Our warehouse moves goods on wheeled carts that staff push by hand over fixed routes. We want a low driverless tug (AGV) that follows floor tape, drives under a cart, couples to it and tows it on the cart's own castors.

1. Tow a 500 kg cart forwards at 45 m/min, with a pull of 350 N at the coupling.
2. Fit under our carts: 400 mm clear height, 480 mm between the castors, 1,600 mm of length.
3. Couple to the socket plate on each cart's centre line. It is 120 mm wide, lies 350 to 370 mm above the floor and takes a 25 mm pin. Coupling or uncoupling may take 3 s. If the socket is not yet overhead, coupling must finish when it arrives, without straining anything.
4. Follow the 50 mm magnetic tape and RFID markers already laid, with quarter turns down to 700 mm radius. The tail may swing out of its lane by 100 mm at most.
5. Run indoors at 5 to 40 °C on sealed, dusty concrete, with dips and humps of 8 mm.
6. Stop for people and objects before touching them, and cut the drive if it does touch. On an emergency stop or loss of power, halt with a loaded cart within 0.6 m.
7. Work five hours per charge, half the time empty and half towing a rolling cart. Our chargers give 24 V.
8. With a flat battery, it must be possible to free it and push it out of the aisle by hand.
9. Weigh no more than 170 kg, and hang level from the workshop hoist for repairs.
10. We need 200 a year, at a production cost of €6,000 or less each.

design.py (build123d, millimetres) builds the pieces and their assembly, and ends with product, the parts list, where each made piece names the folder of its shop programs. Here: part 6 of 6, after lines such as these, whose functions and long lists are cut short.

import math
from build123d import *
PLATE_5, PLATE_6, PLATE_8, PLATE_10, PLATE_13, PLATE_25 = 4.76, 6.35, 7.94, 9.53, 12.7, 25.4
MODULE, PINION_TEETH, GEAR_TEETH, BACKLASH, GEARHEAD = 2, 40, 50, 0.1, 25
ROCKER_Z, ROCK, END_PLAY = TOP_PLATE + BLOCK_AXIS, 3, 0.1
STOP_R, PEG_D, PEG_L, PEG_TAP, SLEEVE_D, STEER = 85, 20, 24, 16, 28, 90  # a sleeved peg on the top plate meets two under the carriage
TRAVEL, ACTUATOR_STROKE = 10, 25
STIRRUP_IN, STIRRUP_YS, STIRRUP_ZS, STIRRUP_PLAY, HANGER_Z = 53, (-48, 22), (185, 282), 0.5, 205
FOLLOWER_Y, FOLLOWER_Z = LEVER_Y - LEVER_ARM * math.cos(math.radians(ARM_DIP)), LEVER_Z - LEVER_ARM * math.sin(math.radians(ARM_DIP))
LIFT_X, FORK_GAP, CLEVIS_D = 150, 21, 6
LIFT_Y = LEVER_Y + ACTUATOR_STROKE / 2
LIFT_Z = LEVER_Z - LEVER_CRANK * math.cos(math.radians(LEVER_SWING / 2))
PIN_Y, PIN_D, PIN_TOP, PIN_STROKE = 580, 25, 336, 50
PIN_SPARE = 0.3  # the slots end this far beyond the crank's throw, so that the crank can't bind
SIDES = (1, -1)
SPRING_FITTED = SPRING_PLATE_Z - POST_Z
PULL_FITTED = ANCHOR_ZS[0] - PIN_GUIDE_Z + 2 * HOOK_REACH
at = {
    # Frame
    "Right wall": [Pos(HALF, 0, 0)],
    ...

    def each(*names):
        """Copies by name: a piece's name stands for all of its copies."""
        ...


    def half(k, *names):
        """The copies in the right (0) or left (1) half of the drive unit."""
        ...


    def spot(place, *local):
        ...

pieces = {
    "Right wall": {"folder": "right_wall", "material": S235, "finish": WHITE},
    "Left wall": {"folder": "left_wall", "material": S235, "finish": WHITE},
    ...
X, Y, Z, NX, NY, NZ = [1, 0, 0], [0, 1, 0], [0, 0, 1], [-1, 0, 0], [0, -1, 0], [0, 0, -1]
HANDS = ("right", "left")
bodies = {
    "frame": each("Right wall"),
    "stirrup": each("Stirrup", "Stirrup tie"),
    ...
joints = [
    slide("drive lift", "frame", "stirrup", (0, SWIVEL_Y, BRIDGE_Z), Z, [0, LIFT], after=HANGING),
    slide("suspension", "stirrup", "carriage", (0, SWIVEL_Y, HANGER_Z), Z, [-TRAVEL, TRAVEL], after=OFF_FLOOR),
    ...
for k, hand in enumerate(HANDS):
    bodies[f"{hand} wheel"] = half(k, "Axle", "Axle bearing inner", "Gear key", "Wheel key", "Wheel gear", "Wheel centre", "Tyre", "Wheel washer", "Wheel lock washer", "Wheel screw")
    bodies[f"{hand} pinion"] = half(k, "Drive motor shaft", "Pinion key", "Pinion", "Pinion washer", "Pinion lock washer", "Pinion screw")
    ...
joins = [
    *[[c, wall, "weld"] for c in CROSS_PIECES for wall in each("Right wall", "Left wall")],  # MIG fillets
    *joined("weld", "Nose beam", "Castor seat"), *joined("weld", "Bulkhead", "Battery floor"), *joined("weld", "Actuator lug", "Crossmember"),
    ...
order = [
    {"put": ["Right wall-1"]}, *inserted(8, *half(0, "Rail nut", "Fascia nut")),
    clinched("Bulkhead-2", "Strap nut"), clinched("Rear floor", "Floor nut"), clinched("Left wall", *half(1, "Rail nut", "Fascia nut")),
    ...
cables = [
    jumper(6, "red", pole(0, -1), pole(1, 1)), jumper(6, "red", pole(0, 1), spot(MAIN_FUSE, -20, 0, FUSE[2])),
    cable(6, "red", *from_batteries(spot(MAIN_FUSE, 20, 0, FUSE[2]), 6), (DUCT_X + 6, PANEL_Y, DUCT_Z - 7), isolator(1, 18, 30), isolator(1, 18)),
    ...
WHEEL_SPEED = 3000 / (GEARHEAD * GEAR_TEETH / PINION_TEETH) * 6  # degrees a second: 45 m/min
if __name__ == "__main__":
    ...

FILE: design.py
    PULL = 350  # newtons at the pin, for a cart of 500 kg on its own castors
    product = {
        "name": "Low-profile tunnel AGV",
        "yearly": 200,
        "pieces": pieces,
        "bodies": bodies,
        "joins": joins,
        "joints": joints,
        "stops": [
            *[{"joint": "suspension", "at": s * TRAVEL, "between": ["Hanger screw-1", "Stirrup-1"]} for s in SIDES],
            *[{"joint": "swivel", "at": s * STEER, "between": ["Peg sleeve-1", peg]} for s, peg in zip((-1, 1), each("Stop peg")[1:])],
            *[{"joint": "rocker", "at": s * ROCK, "between": ["Top plate-1", "Kingpin-1"]} for s in SIDES],
            {"joint": "tow pin", "at": -PIN_SPARE, "between": ["Pin guide screw-2", "Pin bracket-1"]},
            {"joint": "tow pin", "at": PIN_STROKE, "between": ["Pin buffer-1", "Pin bush-1"]},
        ],
        "loops": [
            {"between": ["actuator rod", "lever"], "at": [LIFT_X, LIFT_Y, LIFT_Z], "axis": X},
            {"between": ["stirrup", "right lift roller"], "type": "slot", "at": [STIRRUP_IN + PLATE_6 / 2, FOLLOWER_Y, FOLLOWER_Z], "axis": X, "along": Y},
        ],
        "couples": [{"follows": f"{hand} pinion", "drive": f"{hand} wheel", "ratio": -GEAR_TEETH / PINION_TEETH, "between": half(k, "Pinion", "Wheel gear")} for k, hand in enumerate(HANDS)],
        "followers": [
            {"joint": "tow pin", "between": ["Pin block-1", "Roller-1"], "toward": 1},
            {"joint": "limit switch", "between": ["Limit switch plunger-1", "Pin guide screw-1"], "toward": 1},
        ],
        "springs": [
            *[{"copy": c, "from": ["carriage", spot(p)], "to": ["frame", spot(p, 0, 0, SPRING_FITTED)]} for c, p in zip(each("Wheel spring"), at["Wheel spring"])],
            *[{"copy": c, "from": ["tow pin", spot(p)], "to": ["frame", spot(p, 0, 0, PULL_FITTED)]} for c, p in zip(each("Pin spring"), at["Pin spring"])],
        ],
        "drives": [
            *[{"joint": f"{hand} wheel", "by": half(k, "Drive motor", "Drive motor shaft"), "rated": 16, "peak": 32, "speed": WHEEL_SPEED, "brake": True} for k, hand in enumerate(HANDS)],
            {"joint": "lift actuator", "by": ["Actuator housing-1", "Actuator rod-1"], "rated": 2000, "peak": 2000, "speed": 5},
            {"joint": "pin crank", "by": ["Pin gearbox-1", "Pin motor shaft-1"], "rated": 10, "peak": 16, "speed": 72},
        ],
        "tools": [{"on": "Tow pin-1", "at": [0, PIN_Y, PIN_TOP], "payload_kg": 0}],  # the pin carries no weight: its load is the pull below
        "carries": [{"on": ["Tow pin-1"], "newtons": PULL, "way": Y}],
        "rolls": {"along": NY, "wheels": [[f"{hand} {joint}", *half(k, tyre)] for k, hand in enumerate(HANDS)
                                          for joint, tyre in (("wheel", "Tyre"), ("castor wheel", "Castor wheel"), ("rear wheel", "Rear wheel"))]},
        "cables": cables,
        "order": order,
        "show": [
            {"move": {"roll": 400}, "seconds": 1.2},
            {"move": {"pin crank": 180}, "seconds": 1.2},
            {"move": {"roll": 800, "swivel": 30}, "seconds": 1.2},
            {"move": {"roll": 1100, "swivel": 0}, "seconds": 1},
            {"move": {"pin crank": 0}, "seconds": 1.2},
            {"move": {"lift actuator": ACTUATOR_STROKE, "suspension": -TRAVEL}, "seconds": 1.2},
            {"move": {"swivel": -STEER}, "seconds": 0.8},
            {"move": {"swivel": 0, "lift actuator": 0, "suspension": 0}, "seconds": 1.2},
        ],
        "spec": {
            "grams": 130000,
            "volts": 24, "watts": 480,
            "work": [{"drive": "pin crank", "by": "motor", "out": "tow pin", "travel": PIN_STROKE, "newtons": 20, "rated": 10000}],
            "loads": [{"on": "Tow pin-1", "newtons": PULL, "way": Y, "at": [0, PIN_Y, PIN_TOP]}],
        },
    }
